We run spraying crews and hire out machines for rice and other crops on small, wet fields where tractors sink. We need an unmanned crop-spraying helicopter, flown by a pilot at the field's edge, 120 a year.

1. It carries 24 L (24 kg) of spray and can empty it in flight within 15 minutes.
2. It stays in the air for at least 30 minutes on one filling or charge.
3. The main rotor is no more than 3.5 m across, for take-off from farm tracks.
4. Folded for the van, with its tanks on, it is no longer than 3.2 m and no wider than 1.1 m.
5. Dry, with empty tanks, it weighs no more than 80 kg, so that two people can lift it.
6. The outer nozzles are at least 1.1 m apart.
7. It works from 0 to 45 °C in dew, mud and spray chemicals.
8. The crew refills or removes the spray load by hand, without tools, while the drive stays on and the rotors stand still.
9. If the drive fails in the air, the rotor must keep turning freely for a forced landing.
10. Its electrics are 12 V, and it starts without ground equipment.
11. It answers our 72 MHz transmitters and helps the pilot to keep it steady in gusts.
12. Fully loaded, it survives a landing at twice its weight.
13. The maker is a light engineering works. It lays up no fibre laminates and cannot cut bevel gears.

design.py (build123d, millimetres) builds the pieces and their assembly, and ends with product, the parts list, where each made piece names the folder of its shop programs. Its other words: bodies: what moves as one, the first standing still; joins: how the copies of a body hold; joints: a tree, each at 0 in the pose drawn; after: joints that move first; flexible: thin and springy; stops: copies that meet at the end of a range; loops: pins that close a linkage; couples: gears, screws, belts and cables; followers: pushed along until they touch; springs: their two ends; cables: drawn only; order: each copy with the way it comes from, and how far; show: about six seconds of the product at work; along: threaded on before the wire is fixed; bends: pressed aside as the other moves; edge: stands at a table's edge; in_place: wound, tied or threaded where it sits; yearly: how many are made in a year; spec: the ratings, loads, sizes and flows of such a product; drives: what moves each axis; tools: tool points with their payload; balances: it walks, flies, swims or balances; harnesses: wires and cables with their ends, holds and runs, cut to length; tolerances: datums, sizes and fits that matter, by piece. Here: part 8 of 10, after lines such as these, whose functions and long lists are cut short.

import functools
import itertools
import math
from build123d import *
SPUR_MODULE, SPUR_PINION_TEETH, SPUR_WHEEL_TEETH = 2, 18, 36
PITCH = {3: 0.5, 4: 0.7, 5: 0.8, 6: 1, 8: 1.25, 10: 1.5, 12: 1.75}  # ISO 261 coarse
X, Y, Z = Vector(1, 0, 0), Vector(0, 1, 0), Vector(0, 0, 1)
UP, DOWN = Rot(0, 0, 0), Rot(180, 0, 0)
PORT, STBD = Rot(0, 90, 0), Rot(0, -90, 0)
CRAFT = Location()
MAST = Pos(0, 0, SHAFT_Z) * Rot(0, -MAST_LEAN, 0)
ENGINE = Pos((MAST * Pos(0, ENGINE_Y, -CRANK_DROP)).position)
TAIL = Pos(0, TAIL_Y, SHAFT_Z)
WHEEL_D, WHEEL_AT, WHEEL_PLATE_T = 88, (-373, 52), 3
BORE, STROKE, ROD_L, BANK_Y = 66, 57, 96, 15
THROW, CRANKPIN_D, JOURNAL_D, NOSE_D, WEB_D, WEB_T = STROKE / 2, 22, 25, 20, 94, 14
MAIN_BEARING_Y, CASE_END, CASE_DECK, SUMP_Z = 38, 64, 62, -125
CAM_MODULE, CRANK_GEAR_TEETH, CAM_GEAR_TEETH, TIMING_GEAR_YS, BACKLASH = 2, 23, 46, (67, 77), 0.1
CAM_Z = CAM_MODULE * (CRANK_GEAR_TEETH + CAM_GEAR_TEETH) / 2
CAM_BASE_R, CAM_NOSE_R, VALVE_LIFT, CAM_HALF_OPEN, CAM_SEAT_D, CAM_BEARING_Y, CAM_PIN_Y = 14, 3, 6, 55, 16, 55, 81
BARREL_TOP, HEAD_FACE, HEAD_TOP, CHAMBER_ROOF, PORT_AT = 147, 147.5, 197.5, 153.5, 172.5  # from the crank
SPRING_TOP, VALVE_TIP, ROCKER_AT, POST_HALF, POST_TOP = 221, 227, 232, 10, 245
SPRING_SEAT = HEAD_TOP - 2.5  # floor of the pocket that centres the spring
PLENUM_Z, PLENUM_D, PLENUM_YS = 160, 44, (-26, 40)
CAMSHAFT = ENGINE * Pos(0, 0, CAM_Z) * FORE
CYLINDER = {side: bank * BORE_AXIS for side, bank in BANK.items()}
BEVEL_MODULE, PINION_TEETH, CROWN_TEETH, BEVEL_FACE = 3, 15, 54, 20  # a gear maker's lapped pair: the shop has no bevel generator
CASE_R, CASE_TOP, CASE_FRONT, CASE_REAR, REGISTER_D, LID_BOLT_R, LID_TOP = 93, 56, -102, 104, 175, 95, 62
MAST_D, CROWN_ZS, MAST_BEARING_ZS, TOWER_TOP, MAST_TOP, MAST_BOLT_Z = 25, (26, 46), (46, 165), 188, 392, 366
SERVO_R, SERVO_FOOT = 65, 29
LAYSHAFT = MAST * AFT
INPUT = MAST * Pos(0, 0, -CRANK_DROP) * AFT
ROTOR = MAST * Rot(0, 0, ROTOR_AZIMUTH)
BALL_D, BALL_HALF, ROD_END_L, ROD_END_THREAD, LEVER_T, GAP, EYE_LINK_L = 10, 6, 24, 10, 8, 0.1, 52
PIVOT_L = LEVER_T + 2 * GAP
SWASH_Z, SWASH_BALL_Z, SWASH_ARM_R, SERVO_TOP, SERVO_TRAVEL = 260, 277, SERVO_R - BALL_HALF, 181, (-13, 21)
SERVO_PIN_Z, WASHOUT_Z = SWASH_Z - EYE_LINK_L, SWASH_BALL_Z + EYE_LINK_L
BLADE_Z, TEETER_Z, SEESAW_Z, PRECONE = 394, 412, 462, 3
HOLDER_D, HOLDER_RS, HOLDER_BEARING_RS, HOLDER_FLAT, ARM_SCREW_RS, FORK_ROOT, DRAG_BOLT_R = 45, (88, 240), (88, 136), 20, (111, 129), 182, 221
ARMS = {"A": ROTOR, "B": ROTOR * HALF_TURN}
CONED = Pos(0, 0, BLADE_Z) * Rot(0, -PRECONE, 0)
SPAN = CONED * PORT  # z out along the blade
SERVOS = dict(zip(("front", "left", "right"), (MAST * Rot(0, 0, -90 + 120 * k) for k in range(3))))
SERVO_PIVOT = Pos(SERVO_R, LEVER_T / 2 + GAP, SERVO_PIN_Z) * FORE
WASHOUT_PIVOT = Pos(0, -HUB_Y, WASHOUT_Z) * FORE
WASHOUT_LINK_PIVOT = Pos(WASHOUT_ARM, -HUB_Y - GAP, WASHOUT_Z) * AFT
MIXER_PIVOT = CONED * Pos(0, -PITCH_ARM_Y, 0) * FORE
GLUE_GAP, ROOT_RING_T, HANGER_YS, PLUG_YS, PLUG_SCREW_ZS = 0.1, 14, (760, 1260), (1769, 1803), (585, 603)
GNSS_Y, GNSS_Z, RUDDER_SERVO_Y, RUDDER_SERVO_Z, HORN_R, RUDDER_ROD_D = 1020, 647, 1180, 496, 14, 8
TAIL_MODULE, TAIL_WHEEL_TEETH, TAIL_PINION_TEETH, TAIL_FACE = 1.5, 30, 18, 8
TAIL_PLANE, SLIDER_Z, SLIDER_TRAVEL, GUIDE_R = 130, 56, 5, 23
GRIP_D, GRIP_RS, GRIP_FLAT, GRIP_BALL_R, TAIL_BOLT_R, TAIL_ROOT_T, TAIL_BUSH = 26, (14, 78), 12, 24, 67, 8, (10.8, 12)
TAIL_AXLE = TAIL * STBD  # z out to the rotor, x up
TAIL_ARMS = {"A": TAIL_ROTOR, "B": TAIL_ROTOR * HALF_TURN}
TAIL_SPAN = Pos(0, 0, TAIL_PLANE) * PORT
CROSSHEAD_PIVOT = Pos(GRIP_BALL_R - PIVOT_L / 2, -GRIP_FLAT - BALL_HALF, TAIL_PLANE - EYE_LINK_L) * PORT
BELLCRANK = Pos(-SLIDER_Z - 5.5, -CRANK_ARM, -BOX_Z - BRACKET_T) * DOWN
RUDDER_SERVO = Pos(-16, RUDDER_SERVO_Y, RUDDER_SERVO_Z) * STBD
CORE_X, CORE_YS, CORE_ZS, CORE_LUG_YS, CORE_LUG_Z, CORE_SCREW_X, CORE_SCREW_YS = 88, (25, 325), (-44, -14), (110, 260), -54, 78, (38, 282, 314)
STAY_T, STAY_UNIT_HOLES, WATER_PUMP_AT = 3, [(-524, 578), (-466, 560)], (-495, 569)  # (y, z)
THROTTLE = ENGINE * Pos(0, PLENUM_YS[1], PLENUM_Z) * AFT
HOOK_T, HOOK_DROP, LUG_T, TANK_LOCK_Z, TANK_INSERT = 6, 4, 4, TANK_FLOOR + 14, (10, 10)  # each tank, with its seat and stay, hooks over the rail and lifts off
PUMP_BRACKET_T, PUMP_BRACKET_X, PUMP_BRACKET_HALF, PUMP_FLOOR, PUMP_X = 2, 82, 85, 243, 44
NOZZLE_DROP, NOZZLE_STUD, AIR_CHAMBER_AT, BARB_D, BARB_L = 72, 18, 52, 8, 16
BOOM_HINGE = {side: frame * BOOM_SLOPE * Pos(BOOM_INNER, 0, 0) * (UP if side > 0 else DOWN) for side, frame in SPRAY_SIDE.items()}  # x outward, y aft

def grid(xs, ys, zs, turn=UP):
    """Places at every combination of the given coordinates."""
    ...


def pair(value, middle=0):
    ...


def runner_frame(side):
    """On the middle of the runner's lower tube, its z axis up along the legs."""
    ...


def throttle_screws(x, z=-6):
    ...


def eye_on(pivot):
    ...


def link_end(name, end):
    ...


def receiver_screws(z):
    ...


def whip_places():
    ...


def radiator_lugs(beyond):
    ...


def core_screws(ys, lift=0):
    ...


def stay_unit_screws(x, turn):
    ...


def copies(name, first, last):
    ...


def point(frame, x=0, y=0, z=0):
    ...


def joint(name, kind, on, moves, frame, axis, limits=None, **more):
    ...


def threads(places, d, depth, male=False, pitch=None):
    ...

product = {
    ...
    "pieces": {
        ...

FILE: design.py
        "Lip seal 30x52": {"bought": "radial lip seal 30x52x7 NBR", "material": "rubber NBR", "finish": "black rubber"},
        "Screw M6x16, thread lock": {"bought": "ISO4762 M6x16"},
        "Breather": {"bought": "filler and breather plug M8", "material": "brass C360", "finish": "brass", "threads": threads([UP], 8, 6, True)},
        "Washer 6.4x11": {"bought": "heavy washer 6.4x11x1.6", "material": "steel C45", "finish": "zinc steel"},
        "Screw M6x110, thread lock": {"bought": "ISO4762 M6x110"},
        "Engine spacer": {"folder": "engine_spacer", "material": "aluminium 6061-T6", "finish": "aluminium"},
        "Screw M8x45, thread lock": {"bought": "ISO4762 M8x45"},
        "Rod end": {"bought": "rod end bearing M4, female, with wide ball", "material": "alloy steel 42CrMo4", "finish": "blackened steel", "threads": threads([Pos(0, 0, ROD_END_L)], 4, ROD_END_THREAD)},
        "Rod end ball": {"bought": "rod end bearing M4, female, with wide ball", "material": "bearing steel 100Cr6", "finish": "steel"},
        "Pivot screw, thread lock": {"bought": "shoulder screw 5 x 8.2, M4", "material": "alloy steel 42CrMo4", "finish": "steel", "threads": threads([Pos(0, 0, -PIVOT_L)], 4, 7, True)},
        "Pivot bush": {"bought": "sintered bronze bush 5 x 7 x 8", "material": "sintered bronze"},
        "Link eye": {"folder": "link_eye", "material": "aluminium 7075-T6", "finish": "black anodised"},
        "Sliding servo": {"bought": "sliding servo 12 V 2 A, 400 N, 35 mm stroke, with lead screw and potentiometer", "finish": "black plastic", "grams": 520},
        "Servo ram": {"bought": "sliding servo 12 V 2 A, 400 N, 35 mm stroke, with lead screw and potentiometer", "finish": "steel", "grams": 60, "threads": threads([SERVO_PIVOT], 4, 9)},
        "Lower swash ring": {"folder": "lower_swash_ring", "material": "aluminium 7075-T6", "finish": "black anodised"},
        "Upper swash ring": {"folder": "upper_swash_ring", "material": "aluminium 7075-T6", "finish": "black anodised"},
        "Swash ball": {"bought": "spherical plain bearing GE25, 25x42x20, PTFE lined", "material": "bearing steel 100Cr6"},
        "Swash ball race": {"bought": "spherical plain bearing GE25, 25x42x20, PTFE lined", "material": "bearing steel 100Cr6"},
        "Bearing 6810 inner ring": {"bought": "sealed thin-section ball bearing 6810, 50x65x7", "material": "bearing steel 100Cr6"},
        "Bearing 6810 outer ring": {"bought": "sealed thin-section ball bearing 6810, 50x65x7", "material": "bearing steel 100Cr6"},
        "Button screw M5x8": {"bought": "ISO7380 M5x8"},
        "Swash snap ring": {"bought": "snap ring SW 50 for shafts, 1.5 thick", "material": "spring steel", "finish": "blackened steel", "flexible": True},
        "Stud M4x20": {"bought": "ROD M4x20"},
        "Screw M4x20, thread lock": {"bought": "ISO4762 M4x20"},
        "Servo rod": {"folder": "servo_rod", "material": "stainless steel 304", "finish": "blackened steel"},
        "Washout slider": {"folder": "washout_slider", "material": "phenolic laminate", "finish": "black plastic"},
        "Washout arm": {"folder": "washout_arm", "material": "aluminium 7075-T6", "finish": "black anodised"},
        "Mixing lever": {"folder": "mixing_lever", "material": "aluminium 7075-T6", "finish": "black anodised"},
        "Rotor hub": {"folder": "rotor_hub", "material": "aluminium 7075-T6", "finish": "black anodised"},
        "Yoke": {"folder": "yoke", "material": "aluminium 7075-T6", "finish": "black anodised"},
        "Teeter damper": {"folder": "teeter_damper", "material": "rubber NR", "finish": "black rubber"},
        "Spindle": {"folder": "spindle", "material": "alloy steel 42CrMo4", "finish": "blackened steel"},
        "Spindle collar": {"folder": "spindle_collar", "material": "acetal (POM)", "finish": "black plastic"},
        "Teeter pin": {"folder": "teeter_pin", "material": "stainless steel 420", "finish": "stainless steel"},
        "Blade holder": {"folder": "blade_holder", "material": "aluminium 7075-T6", "finish": "black anodised"},
        "Pitch arm": {"folder": "pitch_arm", "material": "aluminium 7075-T6", "finish": "black anodised"},
        "Main blade": {"folder": "main_blade", "material": "spruce", "finish": "white paint"},
        "Blade root plate": {"folder": "blade_root_plate", "material": "aluminium 7075-T6", "finish": "white paint"},
        "Blade weight": {"folder": "blade_weight", "material": "brass C360", "finish": "white paint"},
        "Ball post": {"folder": "ball_post", "material": "aluminium 7075-T6", "finish": "black anodised"},
        "Blade bush": {"folder": "blade_bush", "material": "stainless steel 303", "finish": "stainless steel"},
        "Seesaw": {"folder": "seesaw", "material": "aluminium 7075-T6", "finish": "black anodised"},
        "Stabilizer bar": {"folder": "stabilizer_bar", "material": "alloy steel 42CrMo4", "finish": "blackened steel"},
        "Stabilizer arm": {"folder": "stabilizer_arm", "material": "aluminium 7075-T6", "finish": "black anodised"},
        "Paddle": {"folder": "paddle", "material": "PA12", "finish": "dark grey paint"},
        "Mast boot": {"bought": "rubber bellows 30 x 44 x 37", "material": "rubber CR", "finish": "black rubber"},
        "Pin 4x35": {"bought": "ISO2338 4x35"},
        "Teeter bush": {"bought": "flanged bush 12 x 14 x 10, bronze-backed and PTFE-lined, 60 MPa rocking", "material": "phosphor bronze"},
        "Circlip 12": {"bought": "circlip DIN 471 12 x 1", "material": "spring steel", "finish": "blackened steel", "flexible": True},
        "Spindle bolt": {"bought": "fit bolt DIN 609 M8 x 42, 10.9, shank 9", "material": "alloy steel 42CrMo4", "finish": "zinc steel", "threads": threads([Pos(0, 0, -42) * DOWN], 8, 14.5, True)},
        "Lock nut M8": {"bought": "ISO7040 M8"},
        "Bearing 6902 inner ring": {"bought": "sealed ball bearing 6902-2RS, 15x28x7", "material": "bearing steel 100Cr6"},
        "Bearing 6902 outer ring": {"bought": "sealed ball bearing 6902-2RS, 15x28x7", "material": "bearing steel 100Cr6"},
        "Inner pitch bearing": {"bought": "needle bearing NK20/16, 20x28x16, greased", "material": "bearing steel 100Cr6", "grams": 27},
        "Outer pitch bearing": {"bought": "needle bearing NK15/16, 15x23x16, greased", "material": "bearing steel 100Cr6", "grams": 22},
        "Blade tape": {"bought": "self-adhesive polyurethane leading-edge tape 60 x 0.4", "material": "TPU", "finish": "white plastic"},
        "Thrust bearing race": {"bought": "thrust ball bearing 51102, 15x28x9", "material": "bearing steel 100Cr6"},
        "Thrust bearing shaft washer": {"bought": "thrust ball bearing 51102, 15x28x9", "material": "bearing steel 100Cr6"},
        "Screw M5x20, thread lock": {"bought": "ISO4762 M5x20"},
        "Bearing 6800 inner ring": {"bought": "BEARING 6800"},
        "Bearing 6800 outer ring": {"bought": "BEARING 6800"},
        "Pin 3x20": {"bought": "ISO2338 3x20"},
        "Screw M4x25, thread lock": {"bought": "ISO4762 M4x25"},
        "Lock nut M4": {"bought": "ISO10511 M4"},
        "Mast bolt": {"bought": "fit bolt DIN 609 M8 x 55, 10.9, shank 9", "material": "alloy steel 42CrMo4", "finish": "zinc steel", "threads": threads([Pos(0, 0, -55) * DOWN], 8, 16.5, True)},
        "Stabilizer rod": {"folder": "stabilizer_rod", "material": "stainless steel 304", "finish": "blackened steel"},
        "Screw M4x50, thread lock": {"bought": "ISO4762 M4x50"},
        "Pitch rod": {"folder": "pitch_rod", "material": "stainless steel 304", "finish": "blackened steel"},
        "Mixer rod": {"folder": "mixer_rod", "material": "stainless steel 304", "finish": "blackened steel"},
        "Tail body": {"folder": "tail_body", "material": "aluminium 5052-H32", "finish": "white paint"},
        "Tail keel": {"folder": "tail_keel", "material": "aluminium 5052-H32", "finish": "white paint"},
        "Tail seam strip": {"folder": "tail_seam_strip", "material": "aluminium 5052-H32", "finish": "white paint"},
        "Tail end ring": {"folder": "tail_end_ring", "material": "aluminium 6061-T6", "finish": "aluminium"},
        "Hanger sleeve": {"folder": "hanger_sleeve", "material": "stainless steel 303", "finish": "stainless steel"},
        "Sliding sleeve": {"folder": "sliding_sleeve", "material": "alloy steel 42CrMo4", "finish": "blackened steel"},
        "Tail root ring": {"folder": "tail_root_ring", "material": "aluminium 6061-T6", "finish": "black anodised"},
        "Front shaft hanger": {"folder": "front_shaft_hanger", "material": "PA12", "finish": "black plastic"},
        "Rear shaft hanger": {"folder": "rear_shaft_hanger", "material": "PA12", "finish": "black plastic"},
        "Antenna saddle": {"folder": "antenna_saddle", "material": "PA12", "finish": "black plastic"},
        "Rudder servo saddle": {"folder": "rudder_servo_saddle", "material": "PA12", "finish": "black plastic"},
        "Tail blade": {"folder": "tail_blade", "material": "ash", "finish": "black paint"},
        "Tail blade plate": {"folder": "tail_blade_plate", "material": "aluminium 7075-T6", "finish": "black paint"},
        "Stone guard": {"folder": "stone_guard", "material": "PA12", "finish": "black plastic"},
        "Left fin half": {"folder": "left_fin_half", "material": "ASA", "finish": "#d8232f plastic"},
        "Right fin half": {"folder": "right_fin_half", "material": "ASA", "finish": "#d8232f plastic"},
        "Tail shaft": {"folder": "tail_shaft", "material": "hardened shaft steel", "finish": "steel"},
        "Tail end plug": {"folder": "tail_end_plug", "material": "aluminium 6061-T6", "finish": "black anodised"},
        "Tail gearbox": {"folder": "tail_gearbox", "material": "aluminium 6061-T6", "finish": "black anodised"},
        "Blind gearbox cap": {"folder": "blind_gearbox_cap", "material": "aluminium 6061-T6", "finish": "black anodised"},
        "Open gearbox cap": {"folder": "open_gearbox_cap", "material": "aluminium 6061-T6", "finish": "black anodised"},
        "Tail input shaft": {"folder": "tail_input_shaft", "material": "alloy steel 42CrMo4", "finish": "blackened steel"},
        "Tail rotor shaft": {"folder": "tail_rotor_shaft", "material": "alloy steel 42CrMo4", "finish": "blackened steel"},
        "Tail hub": {"folder": "tail_hub", "material": "alloy steel 42CrMo4", "finish": "blackened steel"},
        "Tail blade holder": {"folder": "tail_blade_holder", "material": "aluminium 7075-T6", "finish": "black anodised"},
        "Pitch sleeve": {"folder": "pitch_sleeve", "material": "phosphor bronze", "finish": "phosphor bronze"},
        "Crosshead": {"folder": "crosshead", "material": "aluminium 7075-T6", "finish": "black anodised"},
        "Pitch ring": {"folder": "pitch_ring", "material": "aluminium 7075-T6", "finish": "black anodised"},
        "Circlip 28": {"bought": "circlip DIN 472 28 x 1.2", "material": "spring steel", "finish": "blackened steel", "flexible": True},
        "Bellcrank": {"folder": "bellcrank", "material": "aluminium 7075-T6", "finish": "black anodised"},
        "Tail bracket": {"folder": "tail_bracket", "material": "aluminium 6061-T6", "finish": "black anodised"},
        "Tail bevel wheel": {"bought": "case-hardened bevel wheel, module 1.5, 30 teeth", "material": "case-hardening steel 16MnCr5", "finish": "steel"},
        "Tail bevel pinion": {"bought": "case-hardened bevel pinion, module 1.5, 18 teeth", "material": "case-hardening steel 16MnCr5", "finish": "steel"},
        "Tail blade bush": {"folder": "tail_blade_bush", "material": "aluminium 7075-T6", "finish": "aluminium"},
        "Tail bearing spacer": {"folder": "tail_bearing_spacer", "material": "stainless steel 303", "finish": "stainless steel"},
        "Rudder servo": {"bought": "rudder servo 12 V 1.5 A, 3 N m, with potentiometer", "finish": "black plastic", "grams": 150},
        "Rudder servo horn": {"bought": "rudder servo 12 V 1.5 A, 3 N m, with potentiometer", "finish": "black anodised", "grams": 8, "threads": threads([Pos(-HORN_R, 0, 7)], 4, 5)},
        "Needle bearing": {"bought": "sealed drawn-cup needle bearing HK1712, 17x23x12, no inner ring", "material": "bearing steel 100Cr6", "grams": 12},
        "Grommet": {"bought": "rubber grommet 12 x 16", "material": "rubber EPDM", "finish": "black rubber"},
        "Screw M6x25, thread lock": {"bought": "ISO4762 M6x25"},
        "Satellite antenna": {"bought": "GNSS receiver with antenna, 12 V 0.1 A, CAN", "finish": "dark grey plastic", "grams": 180},
        "Lip seal 12x22": {"bought": "radial lip seal 12x22x5 NBR", "material": "rubber NBR", "finish": "black rubber"},
        "Pin 4x32": {"bought": "ISO2338 4x32"},

        "Screw M4x12, thread lock": {"bought": "ISO4762 M4x12"},
        "Screw M5x45, thread lock": {"bought": "ISO4762 M5x45"},
        "Button screw M4x16": {"bought": "ISO7380 M4x16"},
        "Bearing 688 inner ring": {"bought": "BEARING 688"},
        "Bearing 688 outer ring": {"bought": "BEARING 688"},
        "Shim 12x16": {"bought": "shim ring 12x16x0.5", "material": "spring steel"},
        "Tail thrust race": {"bought": "thrust ball bearing F8-16M, 8x16x5", "material": "bearing steel 100Cr6"},
        "Tail thrust shaft washer": {"bought": "thrust ball bearing F8-16M, 8x16x5", "material": "bearing steel 100Cr6"},
        "Washer 5.3x14": {"bought": "heavy washer 5.3x14x2", "material": "steel C45", "finish": "zinc steel"},
        "Screw M5x10, thread lock": {"bought": "ISO4762 M5x10"},
        "Receiver": {"bought": "twin 72 MHz receiver, 12 V 0.1 A, CAN", "finish": "black plastic", "grams": 110, "threads": threads(whip_places(), 6, 8) + threads(receiver_screws(0), 5, 8)},
        "Whip antenna": {"bought": "72 MHz whip antenna, 490 mm, M6 stud", "finish": "white plastic", "grams": 35, "threads": threads([UP], 6, 7, True)},
        "Rudder rod": {"folder": "rudder_rod", "material": "aluminium 6061-T6", "finish": "black anodised"},
        "Radiator stay": {"folder": "radiator_stay", "material": "aluminium 5052-H32", "finish": "black anodised"},
        "Vent hood": {"folder": "vent_hood", "material": "PA12", "finish": "black plastic"},
        "Radiator cover": {"folder": "radiator_cover", "material": "ASA", "finish": "black plastic"},
        "Fuel tank": {"folder": "fuel_tank", "material": "HDPE", "finish": "#e8e4d8 plastic"},
        "Fuel cap": {"folder": "fuel_cap", "material": "PA12", "finish": "black plastic"},
        "Fuel cap gasket": {"folder": "fuel_cap_gasket", "material": "foam", "finish": "black rubber"},  # closed-cell NBR
        "Water pump": {"bought": "electric water pump 12 V 2 A, 20 L/min, with thermostat", "finish": "black plastic", "grams": 380, "threads": threads(stay_unit_screws(ENGINE.position.X + CASE_DECK, PORT), 5, 10)},
        "Recovery tank": {"bought": "coolant recovery bottle 0.25 L", "material": "PP", "finish": "white plastic", "grams": 220, "threads": threads(stay_unit_screws(ENGINE.position.X - CASE_DECK - STAY_T, PORT), 5, 10)},
        "Radiator": {"bought": "aluminium radiator 300 x 176 x 30 with pressure cap, filled", "material": "aluminium 5052-H32", "finish": "dark grey paint", "grams": 1900, "threads": threads(radiator_lugs(0) + core_screws(CORE_SCREW_YS), 5, 10)},
        "Throttle body": {"bought": "throttle body 32 mm with O-ring spigot, servo motor 12 V 1 A and position, pressure and air temperature sensors", "finish": "aluminium", "grams": 420, "threads": threads(throttle_screws(PLENUM_D / 2 - 2), 4, 4.2)},
        "Throttle plate": {"bought": "throttle body 32 mm with O-ring spigot, servo motor 12 V 1 A and position, pressure and air temperature sensors", "finish": "brass", "grams": 18},
        "Air cleaner": {"bought": "clamp-on air filter for 42 mm, with band clamp", "finish": "black plastic", "grams": 140},
        "Screw M5x70, thread lock": {"bought": "ISO4762 M5x70"},
        "Battery": {"bought": "lithium iron phosphate starter battery 12 V 6 Ah, 150 A", "finish": "black plastic", "grams": 1000},
        "Battery strap": {"bought": "webbing strap 20 mm with buckle", "material": "fabric", "finish": "black fabric", "flexible": True},
        "Fuel outlet": {"bought": "push-in tank elbow with grommet and pick-up tube, for 6 mm hose", "material": "acetal (POM)", "finish": "black plastic"},
        "Fuel tank strap": {"bought": "webbing strap 20 mm with buckle", "material": "fabric", "finish": "black fabric", "flexible": True},
        "Left cover": {"folder": "left_cover", "material": "ASA", "finish": "white paint"},
        "Left front cover clip": {"folder": "left_front_cover_clip", "material": "PA12", "finish": "black plastic"},
        "Left rear cover clip": {"folder": "left_rear_cover_clip", "material": "PA12", "finish": "black plastic"},
        "Right cover": {"folder": "right_cover", "material": "ASA", "finish": "white paint"},
        "Right front cover clip": {"folder": "right_front_cover_clip", "material": "PA12", "finish": "black plastic"},
        "Right rear cover clip": {"folder": "right_rear_cover_clip", "material": "PA12", "finish": "black plastic"},
        "Cover latch": {"bought": "rubber strap latch with two push-in studs", "material": "rubber EPDM", "finish": "black rubber"},
        "Cover rivet": {"bought": "split push rivet for a 4 mm hole, grip 2", "material": "PA6", "finish": "black plastic"},
        "Fin rivet": {"bought": "split push rivet for a 4 mm hole, grip 3", "material": "PA6", "finish": "black plastic"},
        "Spray tank": {"folder": "spray_tank", "material": "HDPE", "finish": "#efdcae plastic"},
        "Spray tank cap": {"folder": "spray_tank_cap", "material": "PA12", "finish": "#d0202a plastic"},
        "Spray cap gasket": {"folder": "spray_cap_gasket", "material": "foam", "finish": "black rubber"},
        "Tank stay": {"folder": "tank_stay", "material": "aluminium 6061-T6", "finish": "aluminium"},
        "Tank seat": {"folder": "tank_seat", "material": "aluminium 5052-H32", "finish": "aluminium"},
        "Tank hook": {"folder": "tank_hook", "material": "aluminium 5052-H32", "finish": "aluminium"},
        "Tank lug": {"folder": "tank_lug", "material": "aluminium 5052-H32", "finish": "aluminium"},
        "Pump bracket": {"folder": "pump_bracket", "material": "aluminium 5052-H32", "finish": "black paint"},
        "Pump tub": {"folder": "pump_tub", "material": "PA12", "finish": "black plastic"},
        "Boom fork": {"folder": "boom_fork", "material": "PA12", "finish": "black plastic"},
        "Boom knuckle": {"folder": "boom_knuckle", "material": "PA12", "finish": "black plastic"},
        "Nozzle arm": {"folder": "nozzle_arm", "material": "PA12", "finish": "black plastic"},
        "Centre boom": {"folder": "centre_boom", "material": "aluminium 6061-T6", "finish": "black anodised"},
        "Boom arm": {"folder": "boom_arm", "material": "aluminium 6061-T6", "finish": "black anodised"},
        "Boom clamp half": {"bought": "pipe clamp DIN 3015 for 18 mm, half", "material": "PP", "finish": "black plastic"},
        "Nozzle cap": {"bought": "bayonet cap with flat-fan tip 110-025, 1 L/min at 3 bar", "material": "acetal (POM)", "finish": "#1f8f7a plastic"},
        "Wing screw": {"bought": "wing screw DIN 316 M6 x 16 with locking patch", "material": "stainless steel 304", "finish": "stainless steel", "threads": threads([UP], 6, 16, True)},
        "Spray pump": {"bought": "gear pump 12 V 3 A, 2 L/min at 3 bar, with 3.5 bar bypass valve", "finish": "black plastic", "grams": 620, "threads": threads(grid(pair(22), pair(42), PUMP_FLOOR), 4, 9)},
        "Screw M4x10, thread lock": {"bought": "ISO4762 M4x10"},
        "Centre nozzle valve": {"bought": "nozzle body with solenoid valve 12 V 0.5 A", "finish": "black plastic", "grams": 110, "threads": threads([UP], 5, 10)},
        "Air chamber": {"bought": "pulsation damper 0.1 L with pipe clip for 18 mm", "material": "PP", "finish": "black plastic", "grams": 70},
        "Nozzle body": {"bought": "nozzle body with diaphragm check valve and stainless thread-forming M8 stud", "material": "acetal (POM)", "finish": "black plastic", "threads": threads([Pos(0, 0, NOZZLE_STUD - NOZZLE_DROP)], 8, NOZZLE_STUD, True, -PITCH[8])},
        "Screw M6x35, thread lock": {"bought": "ISO4762 M6x35"},
        "Lock nut M6": {"bought": "ISO7040 M6"},
        "Screw M5x8, thread lock": {"bought": "ISO4762 M5x8"},
        "Tank outlet": {"bought": "bulkhead elbow M16 x 1.5 with seal, strainer and self-closing quick coupling for 8 mm hose", "material": "PP", "finish": "black plastic", "threads": threads([Pos(0, 0, 12)], 16, 12, True, 1.5)},
        "Outlet nut": {"bought": "bulkhead nut M16 x 1.5", "material": "PP", "finish": "black plastic", "threads": threads([Pos(0, 0, 7)], 16, 7, False, 1.5)},
        "Tank insert": {"bought": "blind knurled insert M5, 10 x 10, pressed in hot", "material": "brass C360", "finish": "brass", "threads": threads([DOWN], 5, TANK_INSERT[1] - 1.5)},
        "Vent valve": {"bought": "push-in two-way vent valve for a 5 mm hole, shut to liquid", "material": "rubber FKM", "finish": "black rubber"},
        "Screw M10x55, thread lock": {"bought": "ISO4762 M10x55"},
        "Lock nut M10": {"bought": "ISO7040 M10"},
    },
    "bodies": {
        "frame": ["Frame tray-1"],
        "left wheel": ["Wheel-1"],
        "right wheel": ["Wheel-2"],
        "left inlet tappet": ["Tappet-1", "Pushrod-1", "Lash cap-1"],
        "left exhaust tappet": ["Tappet-2", "Pushrod-2", "Lash cap-2"],
        "crank": ["Centre web-1", *copies("Crankpin", 1, 2), "Rear crank half-1", *copies("Bearing NJ205 inner ring", 1, 2), "Front crank half-1", *copies("Key", 1, 3),
            "Crank gear-1", "Generator rotor-1", "Starter ring gear-1", "Washer 8.4x28-1", *copies("Screw M8x16, thread lock", 1, 2), "Clutch hub-1", *copies("Clutch shoe", 1, 3),
            *copies("Clutch lining", 1, 3), "Garter spring-1", "Clutch cover-1", "Washer 8.4x28-5"],
        "left rod": ["Big-end needle cage-1", "Connecting rod-1", "Small-end bush-1"],
        "right rod": ["Big-end needle cage-2", "Connecting rod-2", "Small-end bush-2"],
        "camshaft": ["Camshaft-1", *copies("Cam lobe", 1, 3), *copies("Bearing 6001 inner ring", 1, 2), "Cam gear-1", "Pin 4x20-1", "Oil pump shaft-1"],
        "right inlet tappet": ["Tappet-3", "Pushrod-3", "Lash cap-3"],
        "right exhaust tappet": ["Tappet-4", "Pushrod-4", "Lash cap-4"],
        "left piston": ["Piston-1", *copies("Piston ring", 1, 2), "Piston pin-1", *copies("Piston pin circlip", 1, 2), "Oil ring-1"],
        "left inlet valve": ["Valve-1", "Spring retainer-1", "Valve collet-1", "Valve collet-2"],
        "left exhaust valve": ["Valve-2", "Spring retainer-2", "Valve collet-3", "Valve collet-4"],
        "left inlet rocker": ["Rocker-1", "Rocker bush-1"],
        "left exhaust rocker": ["Rocker-2", "Rocker bush-2"],
        "right piston": ["Piston-2", *copies("Piston ring", 3, 4), "Piston pin-2", *copies("Piston pin circlip", 3, 4), "Oil ring-2"],
        "right inlet valve": ["Valve-3", "Spring retainer-3", "Valve collet-5", "Valve collet-6"],
        "right exhaust valve": ["Valve-4", "Spring retainer-4", "Valve collet-7", "Valve collet-8"],
        "right inlet rocker": ["Rocker-3", "Rocker bush-3"],
        "right exhaust rocker": ["Rocker-4", "Rocker bush-4"],
        "layshaft": ["Layshaft-1", "Shim 25x32-1", "Bevel pinion-1", "Bearing 6205 inner ring-1", "Spur wheel-1", "Washer 5.3x27-1", "Button screw M5x12-19",
            "Bearing 6003 inner ring-1", "Coupling disc-1", *copies("Coupling flange", 1, 2), *copies("Coupling screw, thread lock", 1, 4),
            *["Pin 5x24-1", "Pin 5x24-3"], "Tail shaft-1", "Sliding sleeve-1", "Pin 5x24-2"],
        "tail input": [*copies("Bearing 6001 inner ring", 5, 6), "Tail input shaft-1", "Tail bevel wheel-1", "Pin 4x20-3"],
        "input shaft": ["Input shaft-1", "Bearing 6002 inner ring-1", "Bearing 6004 inner ring-1", "Clutch drum-1", "Freewheel-1", "Freewheel hub-1"],
        "mast": [*copies("Bearing 6205 inner ring", 2, 3), "Mast-1", "Mast sleeve-1", "Shim 25x32-2", "Crown wheel-1", "Washer 8.4x28-2", "Screw M8x16, thread lock-3", "Rotor hub-1",
            *copies("Pin 4x35", 1, 2), "Teeter pin-1", *copies("Circlip 12", 1, 2), *copies("Pivot bush", 8, 9), "Mast bolt-1", "Lock nut M8-3"],
        "front ram": ["Servo ram-1", "Pivot screw, thread lock-1"],
        "left ram": ["Servo ram-2", "Rod end ball-2", "Screw M4x20, thread lock-2"],
        "right ram": ["Servo ram-3", "Rod end ball-4", "Screw M4x20, thread lock-4"],
        "upper swash ring": ["Upper swash ring-1", "Swash ball race-1", "Bearing 6810 inner ring-1", "Swash snap ring-1", *copies("Rod end ball", 6, 7), "Rod end ball-10",
            "Rod end ball-16", *copies("Screw M4x20, thread lock", 6, 7), "Screw M4x20, thread lock-9", "Screw M4x20, thread lock-14"],
        "swash ball": ["Swash ball-1"],
        "lower swash ring": ["Lower swash ring-1", "Bearing 6810 outer ring-1", *copies("Button screw M5x8", 1, 3), "Rod end ball-1", "Rod end ball-3", "Rod end ball-5",
            "Screw M4x20, thread lock-1", "Screw M4x20, thread lock-3", "Screw M4x20, thread lock-5"],
        "front servo link": ["Link eye-1", "Pivot bush-1", "Stud M4x20-1", "Rod end-1"],
        "left servo link": ["Servo rod-1", *copies("Rod end", 2, 3)],
        "right servo link": ["Servo rod-2", *copies("Rod end", 4, 5)],
        "washout slider": ["Washout slider-1", "Mast boot-1", *copies("Pivot screw, thread lock", 2, 3)],
        "washout arm A": ["Washout arm-1", "Pivot bush-2", "Pivot screw, thread lock-4", "Rod end ball-8", "Screw M4x20, thread lock-8"],
        "washout arm B": ["Washout arm-2", "Pivot bush-3", "Pivot screw, thread lock-5", "Rod end ball-14", "Screw M4x20, thread lock-13"],
        "washout link A": ["Link eye-2", "Pivot bush-4", "Stud M4x20-2", "Rod end-6"],
        "washout link B": ["Link eye-3", "Pivot bush-5", "Stud M4x20-3", "Rod end-7"],
        "yoke": ["Yoke-1", *copies("Teeter bush", 1, 2), *copies("Teeter damper", 1, 2), *copies("Spindle", 1, 2), *copies("Spindle bolt", 1, 2),
            *copies("Lock nut M8", 1, 2), *copies("Spindle collar", 1, 2), *copies("Thrust bearing shaft washer", 1, 2), *copies("Washer 8.4x28", 3, 4),
            *copies("Screw M8x16, thread lock", 4, 5)],
        "holder A": ["Blade holder-1", "Inner pitch bearing-1", "Outer pitch bearing-1", "Thrust bearing race-1", "Pitch arm-1",
            *copies("Screw M5x20, thread lock", 1, 2), "Pivot screw, thread lock-6", "Screw M10x55, thread lock-1", "Lock nut M10-1"],
        "mixer A": ["Mixing lever-1", "Pivot bush-6", *copies("Rod end ball", 11, 12), *copies("Screw M4x20, thread lock", 10, 11)],
        "holder B": ["Blade holder-2", "Inner pitch bearing-2", "Outer pitch bearing-2", "Thrust bearing race-2", "Pitch arm-2",
            *copies("Screw M5x20, thread lock", 3, 4), "Pivot screw, thread lock-7", "Screw M10x55, thread lock-2", "Lock nut M10-2"],
        "mixer B": ["Mixing lever-2", "Pivot bush-7", *copies("Rod end ball", 17, 18), *copies("Screw M4x20, thread lock", 15, 16)],
        "seesaw": ["Seesaw-1", *copies("Pivot screw, thread lock", 8, 9), *copies("Bearing 6800 outer ring", 1, 2), "Rod end ball-13", "Rod end ball-19",
            "Screw M4x20, thread lock-12", "Screw M4x20, thread lock-17"],
        "stabilizer": [*copies("Bearing 6800 inner ring", 1, 2), "Stabilizer bar-1", *copies("Stabilizer arm", 1, 2), *copies("Pin 3x20", 1, 2), *copies("Paddle", 1, 2),
            *copies("Screw M4x25, thread lock", 1, 2), *copies("Lock nut M4", 1, 2), *copies("Ball post", 1, 2), "Rod end ball-9", "Rod end ball-15",
            *copies("Screw M4x50, thread lock", 1, 2)],
        "stabilizer link A": ["Stabilizer rod-1", *copies("Rod end", 8, 9)],
        "pitch link A": ["Pitch rod-1", *copies("Rod end", 10, 11)],
        "mixer link A": ["Mixer rod-1", *copies("Rod end", 12, 13)],
        "stabilizer link B": ["Stabilizer rod-2", *copies("Rod end", 14, 15)],
        "pitch link B": ["Pitch rod-2", *copies("Rod end", 16, 17)],
        "mixer link B": ["Mixer rod-2", *copies("Rod end", 18, 19)],
        "tail rotor": [*copies("Bearing 6001 inner ring", 3, 4), "Tail rotor shaft-1", "Tail bevel pinion-1", "Pin 4x20-2", "Pin 4x20-4", "Tail hub-1",
            *copies("Bearing 688 inner ring", 1, 4), *copies("Tail bearing spacer", 1, 2), *copies("Tail thrust shaft washer", 1, 2),
            *copies("Washer 5.3x14", 1, 2), *copies("Screw M5x10, thread lock", 1, 2)],
        "pitch sleeve": ["Pitch sleeve-1", "Bearing 6902 inner ring-1", "Crosshead-1", *copies("Pivot screw, thread lock", 10, 11)],
        "pitch ring": ["Bearing 6902 outer ring-1", "Pitch ring-1", "Circlip 28-1"],
        "tail holder A": ["Tail blade holder-1", *copies("Bearing 688 outer ring", 1, 2), "Shim 12x16-1", "Tail thrust race-1", "Tail blade-1", *copies("Tail blade plate", 1, 2), "Tail blade bush-1",
            "Screw M5x30, thread lock-4", "Lock nut M5-9", "Rod end ball-20", "Screw M4x16, thread lock-4"],  # the blade can lag on its bolt against the fork's friction
        "tail holder B": ["Tail blade holder-2", *copies("Bearing 688 outer ring", 3, 4), "Shim 12x16-2", "Tail thrust race-2", "Tail blade-2", *copies("Tail blade plate", 3, 4), "Tail blade bush-2",
            "Screw M5x30, thread lock-5", "Lock nut M5-10", "Rod end ball-21", "Screw M4x16, thread lock-5"],  # the blade can lag on its bolt against the fork's friction
        "tail link A": ["Link eye-4", "Pivot bush-10", "Stud M4x20-4", "Rod end-20"],
        "tail link B": ["Link eye-5", "Pivot bush-11", "Stud M4x20-5", "Rod end-21"],
        "bellcrank": ["Bellcrank-1", "Pivot bush-12", "Pin 4x20-5", "Rod end ball-23", "Screw M4x20, thread lock-18"],
        "rudder horn": ["Rudder servo horn-1", "Rod end ball-22", "Screw M4x16, thread lock-8"],
        "rudder rod": ["Rudder rod-1", *copies("Stud M4x20", 6, 7), *copies("Rod end", 22, 23)],
        "throttle": ["Throttle plate-1"],
        "left boom": ["Boom knuckle-1", "Boom arm-1", "Nozzle arm-1", "Nozzle body-1", "Nozzle cap-2"],
        "right boom": ["Boom knuckle-2", "Boom arm-2", "Nozzle arm-2", "Nozzle body-2", "Nozzle cap-3"],
        "blade A": ["Main blade-1", "Blade tape-1", "Blade bush-1", "Blade weight-1", *copies("Blade root plate", 1, 2)],
        "blade B": ["Main blade-2", "Blade tape-2", "Blade bush-2", "Blade weight-2", *copies("Blade root plate", 3, 4)],
    },
    # Button screws, studs and the threads of the link rods get thread lock, as the cap screws do
    # Bearing rings, bushes and the freewheel are pressed with retaining compound, and the flat joints of cases, covers and port flanges get liquid gasket; neither is listed
    "joins": [
        ["Tie mount-1", "Middle bulkhead-1", "glue"],
        ["Tie mount-2", "Middle bulkhead-1", "glue"],
        ["Tie mount-3", "Middle bulkhead-1", "glue"],
        ["Tie mount-4", "Front bulkhead-1", "glue"],
        ["Tie mount-5", "Frame tray-1", "glue"],
        ["Tie mount-6", "Frame tray-1", "glue"],
        ["Tie mount-7", "Frame tray-1", "glue"],
        ["Tie mount-8", "Deck-1", "glue"],
        ["Tie mount-9", "Deck-1", "glue"],
        ["Tie mount-10", "Deck-1", "glue"],
        ["Tie mount-11", "Deck-1", "glue"],
        ["Tie mount-12", "Deck-1", "glue"],
        ["Tie mount-13", "Deck-1", "glue"],
        ["Clinch nut M5-1", "Frame tray-1", "press"],
        ["Clinch nut M5-2", "Frame tray-1", "press"],
        ["Clinch nut M5-3", "Frame tray-1", "press"],
        ["Clinch nut M5-4", "Frame tray-1", "press"],
        ["Tube plug-1", "Side rail-1", "press"],
        ["Tube plug-2", "Side rail-2", "press"],
        ["Tube plug-3", "Side rail-1", "press"],
        ["Tube plug-4", "Side rail-2", "press"],
        ["Main switch-1", "Control case-1", "press"],  # its own sprung tabs catch behind the wall
        ["Start button-1", "Control case-1", "press"],  # its own sprung tabs catch behind the wall
        ["Warning lamp-1", "Control case-1", "press"],  # its own sprung tabs catch behind the wall
        ["Pin 6x16-1", "Crankcase half-1", "press"],
        ["Pin 6x16-2", "Crankcase half-1", "press"],
        ["Crankpin-1", "Centre web-1", "press"],
        ["Crankpin-1", "Rear crank half-1", "press"],
        ["Bearing NJ205 inner ring-1", "Rear crank half-1", "press"],
        ["Crankpin-2", "Centre web-1", "press"],
        ["Crankpin-2", "Front crank half-1", "press"],
        ["Bearing NJ205 inner ring-2", "Front crank half-1", "press"],
        ["Cam lobe-1", "Camshaft-1", "press"],
        ["Cam lobe-2", "Camshaft-1", "press"],
        ["Cam lobe-3", "Camshaft-1", "press"],
        ["Bearing 6001 inner ring-1", "Camshaft-1", "press"],
        ["Bearing 6001 inner ring-2", "Camshaft-1", "press"],
        ["Pin 4x20-1", "Camshaft-1", "press"],
        ["Lip seal 25x35-1", "Seal carrier-2", "press"],
        ["Bearing NJ205 outer ring-2", "Seal carrier-1", "press"],
        ["Bearing NJ205 outer ring-1", "Seal carrier-2", "press"],
        ["Lip seal 30x40-1", "Timing cover-1", "press"],
        ["Cylinder liner-1", "Cylinder barrel-1", "press"],
        ["Valve guide-1", "Cylinder head-1", "press"],
        ["Valve guide-2", "Cylinder head-1", "press"],
        ["Valve seat-1", "Cylinder head-1", "press"],
        ["Valve seat-2", "Cylinder head-1", "press"],
        ["Pushrod-1", "Tappet-1", "press"],
        ["Lash cap-1", "Pushrod-1", "press"],
        ["Pushrod-2", "Tappet-2", "press"],
        ["Lash cap-2", "Pushrod-2", "press"],
        ["Ignition coil-1", "Spark plug-1", "press"],
        ["Cylinder liner-2", "Cylinder barrel-2", "press"],
        ["Valve guide-3", "Cylinder head-2", "press"],
        ["Valve guide-4", "Cylinder head-2", "press"],
        ["Valve seat-3", "Cylinder head-2", "press"],
        ["Valve seat-4", "Cylinder head-2", "press"],
        ["Pushrod-3", "Tappet-3", "press"],
        ["Lash cap-3", "Pushrod-3", "press"],
        ["Pushrod-4", "Tappet-4", "press"],
        ["Lash cap-4", "Pushrod-4", "press"],
        ["Ignition coil-2", "Spark plug-2", "press"],
        ["Clutch lining-1", "Clutch shoe-1", "glue"],
        ["Clutch lining-2", "Clutch shoe-2", "glue"],
        ["Clutch lining-3", "Clutch shoe-3", "glue"],
        ["Bearing 6205 inner ring-1", "Bevel pinion-1", "press"],
        ["Bearing 6205 outer ring-1", "Gear case-1", "press"],
        ["Bearing 6003 inner ring-1", "Layshaft-1", "press"],
        ["Lip seal 24x35-1", "Seal cap-1", "press"],
        ["Pin 5x24-1", "Layshaft-1", "press"],
        ["Bearing 6002 inner ring-1", "Input shaft-1", "press"],
        ["Bearing 6004 inner ring-1", "Input shaft-1", "press"],
        ["Lip seal 20x35-1", "Clutch housing-1", "press"],
        ["Freewheel-1", "Clutch drum-1", "press"],
        ["Freewheel-1", "Freewheel hub-1", "press"],
        ["Freewheel hub-1", "Input shaft-1", "press"],
        ["Bearing 6205 outer ring-2", "Mast tower-1", "press"],
        ["Bearing 6205 inner ring-2", "Mast-1", "press"],
        ["Bearing 6205 inner ring-3", "Mast-1", "press"],
        ["Bearing 6205 outer ring-3", "Mast tower-1", "press"],
        ["Lip seal 30x52-1", "Mast tower-1", "press"],
        ["Pin 6x16-7", "Clutch housing-1", "press"],
        ["Pin 6x16-8", "Clutch housing-1", "press"],
        ["Intake pipe-1", "Plenum-1", "weld"],
        ["Port flange-1", "Intake pipe-1", "weld"],
        ["Intake pipe-2", "Plenum-1", "weld"],
        ["Port flange-2", "Intake pipe-2", "weld"],
        ["Left muffler end-1", "Muffler shell-1", "weld"],
        ["Left exhaust pipe-1", "Left muffler end-1", "weld"],
        ["Port flange-3", "Left exhaust pipe-1", "weld"],
        ["Right muffler end-1", "Muffler shell-1", "weld"],
        ["Tie mount-14", "Frame tray-1", "glue"],
        ["Tie mount-20", "Crankcase half-1", "glue"],
        ["Small-end bush-1", "Connecting rod-1", "press"],
        ["Rocker bush-1", "Rocker-1", "press"],
        ["Rocker bush-2", "Rocker-2", "press"],
        ["Exhaust wrap-1", "Left exhaust pipe-1", "tie"],
        ["Muffler baffle-1", "Muffler shell-1", "weld"],
        ["Small-end bush-2", "Connecting rod-2", "press"],
        ["Rocker bush-3", "Rocker-3", "press"],
        ["Rocker bush-4", "Rocker-4", "press"],
        ["Exhaust wrap-2", "Right exhaust pipe-1", "tie"],
        ["Muffler baffle-2", "Muffler shell-1", "weld"],
        ["Pin 6x16-3", "Crankcase half-1", "press"],
        ["Pin 6x16-4", "Crankcase half-2", "press"],
        ["Starter ring gear-1", "Generator rotor-1", "press"],
        ["Pin 6x16-5", "Gear case-1", "press"],
        ["Pin 6x16-6", "Gear case-1", "press"],
        ["Right exhaust pipe-1", "Right muffler end-1", "weld"],
        ["Port flange-4", "Right exhaust pipe-1", "weld"],
        ["Tailpipe-1", "Right muffler end-1", "weld"],
        ["Tie mount-15", "Crankcase half-1", "glue"],
        ["Tie mount-16", "Crankcase half-1", "glue"],
        ["Tie mount-17", "Crankcase half-1", "glue"],
        ["Tie mount-18", "Crankcase half-2", "glue"],
        ["Tie mount-19", "Timing cover-1", "glue"],
        ["Swash ball race-1", "Upper swash ring-1", "press"],
        ["Bearing 6810 inner ring-1", "Upper swash ring-1", "press"],
        ["Bearing 6810 outer ring-1", "Lower swash ring-1", "press"],
        ["Pivot bush-1", "Link eye-1", "press"],
        ["Mast boot-1", "Washout slider-1", "glue"],
        ["Pivot bush-2", "Washout arm-1", "press"],
        ["Pivot bush-3", "Washout arm-2", "press"],
        ["Pivot bush-4", "Link eye-2", "press"],
        ["Pivot bush-5", "Link eye-3", "press"],
        ["Pin 4x35-1", "Rotor hub-1", "press"],
        ["Pin 4x35-2", "Rotor hub-1", "press"],
        ["Teeter bush-1", "Yoke-1", "press"],
        ["Teeter damper-1", "Yoke-1", "glue"],
        ["Teeter bush-2", "Yoke-1", "press"],
        ["Teeter damper-2", "Yoke-1", "glue"],
        ["Teeter pin-1", "Rotor hub-1", "press"],
        ["Inner pitch bearing-1", "Blade holder-1", "press"],
        ["Outer pitch bearing-1", "Blade holder-1", "press"],
        ["Pivot bush-6", "Mixing lever-1", "press"],
        ["Inner pitch bearing-2", "Blade holder-2", "press"],
        ["Outer pitch bearing-2", "Blade holder-2", "press"],
        ["Pivot bush-7", "Mixing lever-2", "press"],
        ["Pivot bush-8", "Rotor hub-1", "press"],
        ["Pivot bush-9", "Rotor hub-1", "press"],
        ["Bearing 6800 outer ring-1", "Seesaw-1", "press"],
        ["Bearing 6800 outer ring-2", "Seesaw-1", "press"],
        ["Pin 3x20-1", "Stabilizer bar-1", "press"],
        ["Pin 3x20-2", "Stabilizer bar-1", "press"],
        ["Rear shaft hanger-1", "Tail body-1", "glue"],
        ["Hanger sleeve-1", "Rear shaft hanger-1", "glue"],
        ["Needle bearing-1", "Hanger sleeve-1", "press"],
        ["Front shaft hanger-1", "Tail body-1", "glue"],
        ["Hanger sleeve-2", "Front shaft hanger-1", "glue"],
        ["Needle bearing-2", "Hanger sleeve-2", "press"],
        ["Tail root ring-1", "Tail body-1", "glue"],
        ["Tie mount-21", "Tail root ring-1", "glue"],
        ["Grommet-1", "Tail keel-1", "snap"],
        ["Grommet-2", "Tail keel-1", "snap"],
        ["Antenna saddle-1", "Tail body-1", "glue"],
        ["Rudder servo saddle-1", "Tail keel-1", "glue"],
        ["Bearing 6001 outer ring-3", "Open gearbox cap-1", "press"],
        ["Lip seal 12x22-1", "Open gearbox cap-1", "press"],
        ["Pin 4x32-1", "Open gearbox cap-1", "press"],
        ["Pin 4x20-2", "Tail rotor shaft-1", "press"],
        ["Bearing 6001 inner ring-4", "Tail rotor shaft-1", "press"],
        ["Bearing 6001 outer ring-5", "Tail end plug-1", "press"],
        ["Bearing 6001 outer ring-6", "Tail end plug-1", "press"],
        ["Pin 4x20-3", "Tail input shaft-1", "press"],
        ["Bearing 6001 inner ring-5", "Tail input shaft-1", "press"],
        ["Bearing 6001 inner ring-6", "Tail input shaft-1", "press"],
        ["Fin rivet-1", "Tail body-1", "snap"],
        ["Fin rivet-2", "Tail body-1", "snap"],
        ["Pin 5x24-3", "Tail shaft-1", "press"],
        ["Left fin half-1", "Right fin half-1", "glue"],
        ["Bearing 6902 inner ring-1", "Pitch sleeve-1", "press"],
        ["Bearing 6902 outer ring-1", "Pitch ring-1", "press"],
        ["Crosshead-1", "Pitch sleeve-1", "press"],
        ["Bearing 688 inner ring-1", "Tail hub-1", "press"],
        ["Bearing 688 outer ring-1", "Tail blade holder-1", "press"],
        ["Bearing 688 inner ring-2", "Tail hub-1", "press"],
        ["Bearing 688 outer ring-2", "Tail blade holder-1", "press"],
        ["Tail blade bush-1", "Tail blade-1", "glue"],
        ["Bearing 688 inner ring-3", "Tail hub-1", "press"],
        ["Bearing 688 outer ring-3", "Tail blade holder-2", "press"],
        ["Bearing 688 inner ring-4", "Tail hub-1", "press"],
        ["Bearing 688 outer ring-4", "Tail blade holder-2", "press"],
        ["Tail blade bush-2", "Tail blade-2", "glue"],
        ["Blade tape-1", "Main blade-1", "glue"],
        ["Tail blade plate-1", "Tail blade-1", "glue"],
        ["Tail blade plate-2", "Tail blade-1", "glue"],
        ["Blade tape-2", "Main blade-2", "glue"],
        ["Tail blade plate-3", "Tail blade-2", "glue"],
        ["Tail blade plate-4", "Tail blade-2", "glue"],
        ["Tail seam strip-1", "Tail body-1", "glue"],
        ["Tail seam strip-1", "Tail keel-1", "glue"],
        ["Tail seam strip-2", "Tail body-1", "glue"],
        ["Tail seam strip-2", "Tail keel-1", "glue"],
        ["Tail end ring-1", "Tail body-1", "glue"],
        ["Tail end ring-1", "Tail keel-1", "glue"],
        ["Tail root ring-1", "Tail keel-1", "glue"],
        ["Front shaft hanger-1", "Tail keel-1", "glue"],
        ["Rear shaft hanger-1", "Tail keel-1", "glue"],
        ["Sliding sleeve-1", "Tail shaft-1", "press"],
        ["Pin 5x24-2", "Sliding sleeve-1", "press"],
        ["Pin 4x20-4", "Tail rotor shaft-1", "press"],
        ["Pivot bush-10", "Link eye-4", "press"],
        ["Pivot bush-11", "Link eye-5", "press"],
        ["Pivot bush-12", "Bellcrank-1", "press"],
        ["Pin 4x20-5", "Bellcrank-1", "press"],
        ["Air cleaner-1", "Throttle body-1", "clamp"],
        ["Battery strap-1", "Battery-1", "tie"],  # buckled
        ["Battery strap-1", "Deck-1", "tie"],
        ["Fuel outlet-1", "Fuel tank-1", "press"],  # its rubber grommet spreads behind the wall
        ["Vent valve-1", "Fuel cap-1", "snap"],
        ["Cable seal-1", "Control case-1", "glue"],
        ["Cable seal-2", "Lid gasket-1", "glue"],
        ["Lid gasket-1", "Control lid-1", "glue"],
        ["Tank hook-1", "Tank stay-1", "weld"],
        ["Tank hook-2", "Tank stay-1", "weld"],
        ["Tank lug-1", "Tank seat-1", "weld"],
        ["Vent valve-2", "Spray tank cap-1", "snap"],
        ["Tank insert-1", "Spray tank-1", "press"],
        ["Tank insert-2", "Spray tank-1", "press"],
        ["Tank insert-3", "Spray tank-1", "press"],
        ["Tank insert-4", "Spray tank-1", "press"],
        ["Tank hook-3", "Tank stay-2", "weld"],
        ["Tank hook-4", "Tank stay-2", "weld"],
        ["Tank lug-2", "Tank seat-2", "weld"],
        ["Vent valve-3", "Spray tank cap-2", "snap"],
        ["Tank insert-5", "Spray tank-2", "press"],
        ["Tank insert-6", "Spray tank-2", "press"],
        ["Tank insert-7", "Spray tank-2", "press"],
        ["Tank insert-8", "Spray tank-2", "press"],
        ["Fuel tank strap-1", "Fuel tank-1", "tie"],  # buckled
        ["Fuel tank strap-2", "Fuel tank-1", "tie"],  # buckled
        ["Fuel tank strap-1", "Fuel tank bracket-1", "tie"],
        ["Fuel tank strap-2", "Fuel tank bracket-2", "tie"],
        ["Left front cover clip-1", "Left cover-1", "glue"],
        ["Left front cover clip-1", "Side rail-1", "snap"],
        ["Left rear cover clip-1", "Left cover-1", "glue"],
        ["Left rear cover clip-1", "Side rail-1", "snap"],
        ["Right front cover clip-1", "Right cover-1", "glue"],
        ["Right front cover clip-1", "Side rail-2", "snap"],
        ["Right rear cover clip-1", "Right cover-1", "glue"],
        ["Right rear cover clip-1", "Side rail-2", "snap"],
        *([latch, cover, "snap"] for latch in copies("Cover latch", 1, 7) for cover in ("Left cover-1", "Right cover-1")),
        *([rivet, "Left cover-1", "snap"] for rivet in copies("Cover rivet", 1, 7)),
        *([rivet, "Right cover-1", "snap"] for rivet in copies("Cover rivet", 8, 14)),
        ["Tank seat-1", "Tank stay-1", "weld"],
        ["Tank seat-2", "Tank stay-2", "weld"],
        ["Boom clamp half-1", "Centre boom-1", "clamp"],
        ["Boom clamp half-2", "Centre boom-1", "clamp"],
        ["Boom clamp half-3", "Centre boom-1", "clamp"],
        ["Boom clamp half-4", "Centre boom-1", "clamp"],
        ["Nozzle cap-1", "Centre nozzle valve-1", "press"],  # a quarter-turn bayonet on its own seal
        ["Air chamber-1", "Centre boom-1", "clamp"],
        ["Boom fork-1", "Centre boom-1", "glue"],
        ["Boom arm-1", "Boom knuckle-1", "glue"],
        ["Nozzle arm-1", "Boom arm-1", "glue"],
        ["Nozzle cap-2", "Nozzle body-1", "press"],  # a quarter-turn bayonet on its own seal
        ["Air chamber-2", "Centre boom-1", "clamp"],
        ["Boom fork-2", "Centre boom-1", "glue"],
        ["Boom arm-2", "Boom knuckle-2", "glue"],
        ["Nozzle arm-2", "Boom arm-2", "glue"],
        ["Nozzle cap-3", "Nozzle body-2", "press"],  # a quarter-turn bayonet on its own seal
        ["Blade bush-1", "Main blade-1", "glue"],
        ["Blade weight-1", "Main blade-1", "glue"],
        ["Blade root plate-1", "Main blade-1", "glue"],
        ["Blade root plate-2", "Main blade-1", "glue"],
        ["Blade bush-2", "Main blade-2", "glue"],
        ["Blade weight-2", "Main blade-2", "glue"],
        ["Blade root plate-3", "Main blade-2", "glue"],
        ["Blade root plate-4", "Main blade-2", "glue"],
    ],
    "joints": [
        joint("left wheel", "hinge", "frame", "left wheel", runner_frame(1) * Pos(0, *WHEEL_AT), X),
        joint("right wheel", "hinge", "frame", "right wheel", runner_frame(-1) * Pos(0, *WHEEL_AT), X),
        joint("crank", "hinge", "frame", "crank", ENGINE, Y),
        joint("camshaft", "hinge", "frame", "camshaft", CAMSHAFT, -Z),
        joint("left big end", "hinge", "crank", "left rod", CYLINDER[1] * Pos(0, 0, THROW), X),
        joint("left piston", "slide", "frame", "left piston", CYLINDER[1] * Pos(0, 0, THROW + ROD_L), Z, [-STROKE, 0]),
        joint("left inlet tappet", "slide", "frame", "left inlet tappet", CYLINDER[1] * Pos(BANK_Y, CAM_Z, CASE_DECK), Z, [0, VALVE_LIFT]),
        joint("left inlet rocker", "hinge", "frame", "left inlet rocker", CYLINDER[1] * Pos(BANK_Y, CAM_Z / 2, ROCKER_AT), X, [0, 10.1]),
        joint("left inlet valve", "slide", "frame", "left inlet valve", CYLINDER[1] * Pos(BANK_Y, 0, HEAD_TOP), -Z, [0, VALVE_LIFT]),
        joint("left exhaust tappet", "slide", "frame", "left exhaust tappet", CYLINDER[1] * Pos(-BANK_Y, CAM_Z, CASE_DECK), Z, [0, VALVE_LIFT]),
        joint("left exhaust rocker", "hinge", "frame", "left exhaust rocker", CYLINDER[1] * Pos(-BANK_Y, CAM_Z / 2, ROCKER_AT), X, [0, 10.1]),
        joint("left exhaust valve", "slide", "frame", "left exhaust valve", CYLINDER[1] * Pos(-BANK_Y, 0, HEAD_TOP), -Z, [0, VALVE_LIFT]),
        joint("right big end", "hinge", "crank", "right rod", CYLINDER[-1] * Pos(0, 0, THROW), X),
        joint("right piston", "slide", "frame", "right piston", CYLINDER[-1] * Pos(0, 0, THROW + ROD_L), Z, [-STROKE, 0]),
        joint("right inlet tappet", "slide", "frame", "right inlet tappet", CYLINDER[-1] * Pos(BANK_Y, CAM_Z, CASE_DECK), Z, [0, VALVE_LIFT]),
        joint("right inlet rocker", "hinge", "frame", "right inlet rocker", CYLINDER[-1] * Pos(BANK_Y, CAM_Z / 2, ROCKER_AT), X, [0, 10.1]),
        joint("right inlet valve", "slide", "frame", "right inlet valve", CYLINDER[-1] * Pos(BANK_Y, 0, HEAD_TOP), -Z, [0, VALVE_LIFT]),
        joint("right exhaust tappet", "slide", "frame", "right exhaust tappet", CYLINDER[-1] * Pos(-BANK_Y, CAM_Z, CASE_DECK), Z, [0, VALVE_LIFT]),
        joint("right exhaust rocker", "hinge", "frame", "right exhaust rocker", CYLINDER[-1] * Pos(-BANK_Y, CAM_Z / 2, ROCKER_AT), X, [0, 10.1]),
        joint("right exhaust valve", "slide", "frame", "right exhaust valve", CYLINDER[-1] * Pos(-BANK_Y, 0, HEAD_TOP), -Z, [0, VALVE_LIFT]),
        joint("main rotor", "hinge", "frame", "mast", MAST * Pos(0, 0, TOWER_TOP), -Z),
        joint("layshaft", "hinge", "frame", "layshaft", LAYSHAFT, Z),
        joint("input shaft", "hinge", "frame", "input shaft", INPUT * Pos(0, 0, CASE_FRONT), Z),
        joint("front servo", "slide", "frame", "front ram", SERVOS["front"] * Pos(SERVO_R, 0, SERVO_TOP), Z, SERVO_TRAVEL),
        joint("left servo", "slide", "frame", "left ram", SERVOS["left"] * Pos(SERVO_R, 0, SERVO_TOP), Z, SERVO_TRAVEL),
        joint("right servo", "slide", "frame", "right ram", SERVOS["right"] * Pos(SERVO_R, 0, SERVO_TOP), Z, SERVO_TRAVEL),
        joint("collective", "slide", "mast", "swash ball", ROTOR * Pos(0, 0, SWASH_BALL_Z), Z, SERVO_TRAVEL),  # half a degree of pitch a mm: 0 degrees at -13, 12 at 11.5; the rest is left for the cyclic
        joint("cyclic", "ball", "swash ball", "upper swash ring", ROTOR * Pos(0, 0, SWASH_BALL_Z), Z, [-13, 13]),  # 10 degrees give 7 of blade pitch, the stabilizer's share included
        joint("swash bearing", "hinge", "upper swash ring", "lower swash ring", ROTOR * Pos(0, 0, SWASH_Z), Z),
        joint("front servo link", "hinge", "front ram", "front servo link", SERVOS["front"] * eye_on(SERVO_PIVOT), Z, [-20, 20]),
        joint("left servo link", "ball", "left ram", "left servo link", SERVOS["left"] * link_end("servo", 0), Z, [-20, 20]),
        joint("right servo link", "ball", "right ram", "right servo link", SERVOS["right"] * link_end("servo", 0), Z, [-20, 20]),
        joint("washout", "slide", "mast", "washout slider", MAST * Pos(0, 0, WASHOUT_Z), Z, [z / 2 for z in SERVO_TRAVEL]),
        joint("washout arm A", "hinge", "washout slider", "washout arm A", ARMS["A"] * eye_on(WASHOUT_PIVOT), Z, [-20, 20]),
        joint("washout link A", "hinge", "washout arm A", "washout link A", ARMS["A"] * eye_on(WASHOUT_LINK_PIVOT), Z, [-20, 20]),
        joint("washout arm B", "hinge", "washout slider", "washout arm B", ARMS["B"] * eye_on(WASHOUT_PIVOT), Z, [-20, 20]),
        joint("washout link B", "hinge", "washout arm B", "washout link B", ARMS["B"] * eye_on(WASHOUT_LINK_PIVOT), Z, [-20, 20]),
        joint("teeter", "hinge", "mast", "yoke", ROTOR * Pos(0, 0, TEETER_Z), Y, [-5, 5], holds_by="load"),
        joint("seesaw", "hinge", "mast", "seesaw", ROTOR * Pos(0, 0, SEESAW_Z), X, [-15, 15], holds_by="load"),
        joint("stabilizer feather", "hinge", "seesaw", "stabilizer", ROTOR * Pos(0, 0, SEESAW_Z), Y, [-20, 20]),
        joint("blade pitch A", "hinge", "yoke", "holder A", ARMS["A"] * SPAN * Pos(0, 0, HOLDER_RS[0]), -Z, [-14, 14]),
        joint("mixer A", "hinge", "holder A", "mixer A", ARMS["A"] * eye_on(MIXER_PIVOT), Z, [-30, 30]),
        joint("stabilizer link A", "ball", "washout arm A", "stabilizer link A", ARMS["A"] * link_end("stabilizer", 0), Z, [-20, 20]),
        joint("pitch link A", "ball", "upper swash ring", "pitch link A", ARMS["A"] * link_end("pitch", 0), Z, [-20, 20]),
        joint("mixer link A", "ball", "mixer A", "mixer link A", ARMS["A"] * link_end("mixer", 0), Z, [-20, 20]),
        joint("blade pitch B", "hinge", "yoke", "holder B", ARMS["B"] * SPAN * Pos(0, 0, HOLDER_RS[0]), -Z, [-14, 14]),
        joint("mixer B", "hinge", "holder B", "mixer B", ARMS["B"] * eye_on(MIXER_PIVOT), Z, [-30, 30]),
        joint("stabilizer link B", "ball", "washout arm B", "stabilizer link B", ARMS["B"] * link_end("stabilizer", 0), Z, [-20, 20]),
        joint("pitch link B", "ball", "upper swash ring", "pitch link B", ARMS["B"] * link_end("pitch", 0), Z, [-20, 20]),
        joint("mixer link B", "ball", "mixer B", "mixer link B", ARMS["B"] * link_end("mixer", 0), Z, [-20, 20]),
        joint("tail input", "hinge", "frame", "tail input", LAYSHAFT * Pos(0, 0, sum(PLUG_YS) / 2), Z),
        joint("tail rotor", "hinge", "frame", "tail rotor", TAIL_AXLE, Z),
        joint("pitch sleeve", "slide", "tail rotor", "pitch sleeve", TAIL_AXLE * Pos(0, 0, SLIDER_Z + 5.5), Z, pair(SLIDER_TRAVEL)),
        joint("pitch ring", "slide", "frame", "pitch ring", TAIL_AXLE * Pos(0, 0, SLIDER_Z + 5.5), Z, pair(SLIDER_TRAVEL)),
        joint("tail pitch A", "hinge", "tail rotor", "tail holder A", TAIL_ARMS["A"] * TAIL_SPAN * Pos(0, 0, GRIP_BALL_R), -Z, [-16, 16]),
        joint("tail link A", "hinge", "pitch sleeve", "tail link A", TAIL_ARMS["A"] * eye_on(CROSSHEAD_PIVOT), Z, [-20, 20]),
        joint("tail pitch B", "hinge", "tail rotor", "tail holder B", TAIL_ARMS["B"] * TAIL_SPAN * Pos(0, 0, GRIP_BALL_R), -Z, [-16, 16]),
        joint("tail link B", "hinge", "pitch sleeve", "tail link B", TAIL_ARMS["B"] * eye_on(CROSSHEAD_PIVOT), Z, [-20, 20]),
        joint("rudder", "hinge", "frame", "rudder horn", RUDDER_SERVO, Z, [-20, 20]),

        joint("bellcrank", "hinge", "frame", "bellcrank", TAIL * eye_on(BELLCRANK), Z, [-8.5, 8.5]),
        joint("rudder rod", "ball", "rudder horn", "rudder rod", CRAFT * link_end("rudder", 0), Z, [-20, 20]),
        joint("throttle", "hinge", "frame", "throttle", THROTTLE * Pos(0, 0, 24), X, [-45, 40]),  # shut to fully open
        joint("left boom fold", "hinge", "frame", "left boom", BOOM_HINGE[1], Z, [0, 90], holds_by=["Boom knuckle-1", "Boom fork-1"]),
        joint("right boom fold", "hinge", "frame", "right boom", BOOM_HINGE[-1], Z, [0, 90], holds_by=["Boom knuckle-2", "Boom fork-2"]),
        joint("blade lag A", "hinge", "holder A", "blade A", ARMS["A"] * CONED * Pos(DRAG_BOLT_R, 0, 0), Z, [-108, 96], holds_by=["Blade root plate-1", "Blade holder-1"]),
        joint("blade lag B", "hinge", "holder B", "blade B", ARMS["B"] * CONED * Pos(DRAG_BOLT_R, 0, 0), Z, [-108, 96], holds_by=["Blade root plate-3", "Blade holder-2"]),
    ],
    "couples": [
        {"follows": "layshaft", "drive": "main rotor", "ratio": -CROWN_TEETH / PINION_TEETH, "between": ["Bevel pinion-1", "Crown wheel-1"]},
        {"follows": "input shaft", "drive": "layshaft", "ratio": -SPUR_WHEEL_TEETH / SPUR_PINION_TEETH, "between": ["Input shaft-1", "Spur wheel-1"]},
        {"follows": "crank", "drive": "input shaft", "ratio": 1, "between": ["Clutch lining-1", "Clutch drum-1"], "friction": True},  # the centrifugal clutch, engaged
        {"follows": "camshaft", "drive": "crank", "ratio": -CRANK_GEAR_TEETH / CAM_GEAR_TEETH, "between": ["Cam gear-1", "Crank gear-1"]},
        {"follows": "tail input", "drive": "layshaft", "ratio": 1, "between": ["Tail input shaft-1", "Sliding sleeve-1"]},  # the sliding spline
        {"follows": "tail rotor", "drive": "tail input", "ratio": -TAIL_WHEEL_TEETH / TAIL_PINION_TEETH, "between": ["Tail bevel pinion-1", "Tail bevel wheel-1"]},
    ],
    "springs": [
        {"copy": "Valve spring-1", "from": ["frame", point(CYLINDER[1], BANK_Y, 0, SPRING_SEAT)], "to": ["left inlet valve", point(CYLINDER[1], BANK_Y, 0, SPRING_TOP)]},
        {"copy": "Valve spring-2", "from": ["frame", point(CYLINDER[1], -BANK_Y, 0, SPRING_SEAT)], "to": ["left exhaust valve", point(CYLINDER[1], -BANK_Y, 0, SPRING_TOP)]},
        {"copy": "Valve spring-3", "from": ["frame", point(CYLINDER[-1], BANK_Y, 0, SPRING_SEAT)], "to": ["right inlet valve", point(CYLINDER[-1], BANK_Y, 0, SPRING_TOP)]},
        {"copy": "Valve spring-4", "from": ["frame", point(CYLINDER[-1], -BANK_Y, 0, SPRING_SEAT)], "to": ["right exhaust valve", point(CYLINDER[-1], -BANK_Y, 0, SPRING_TOP)]},
    ],
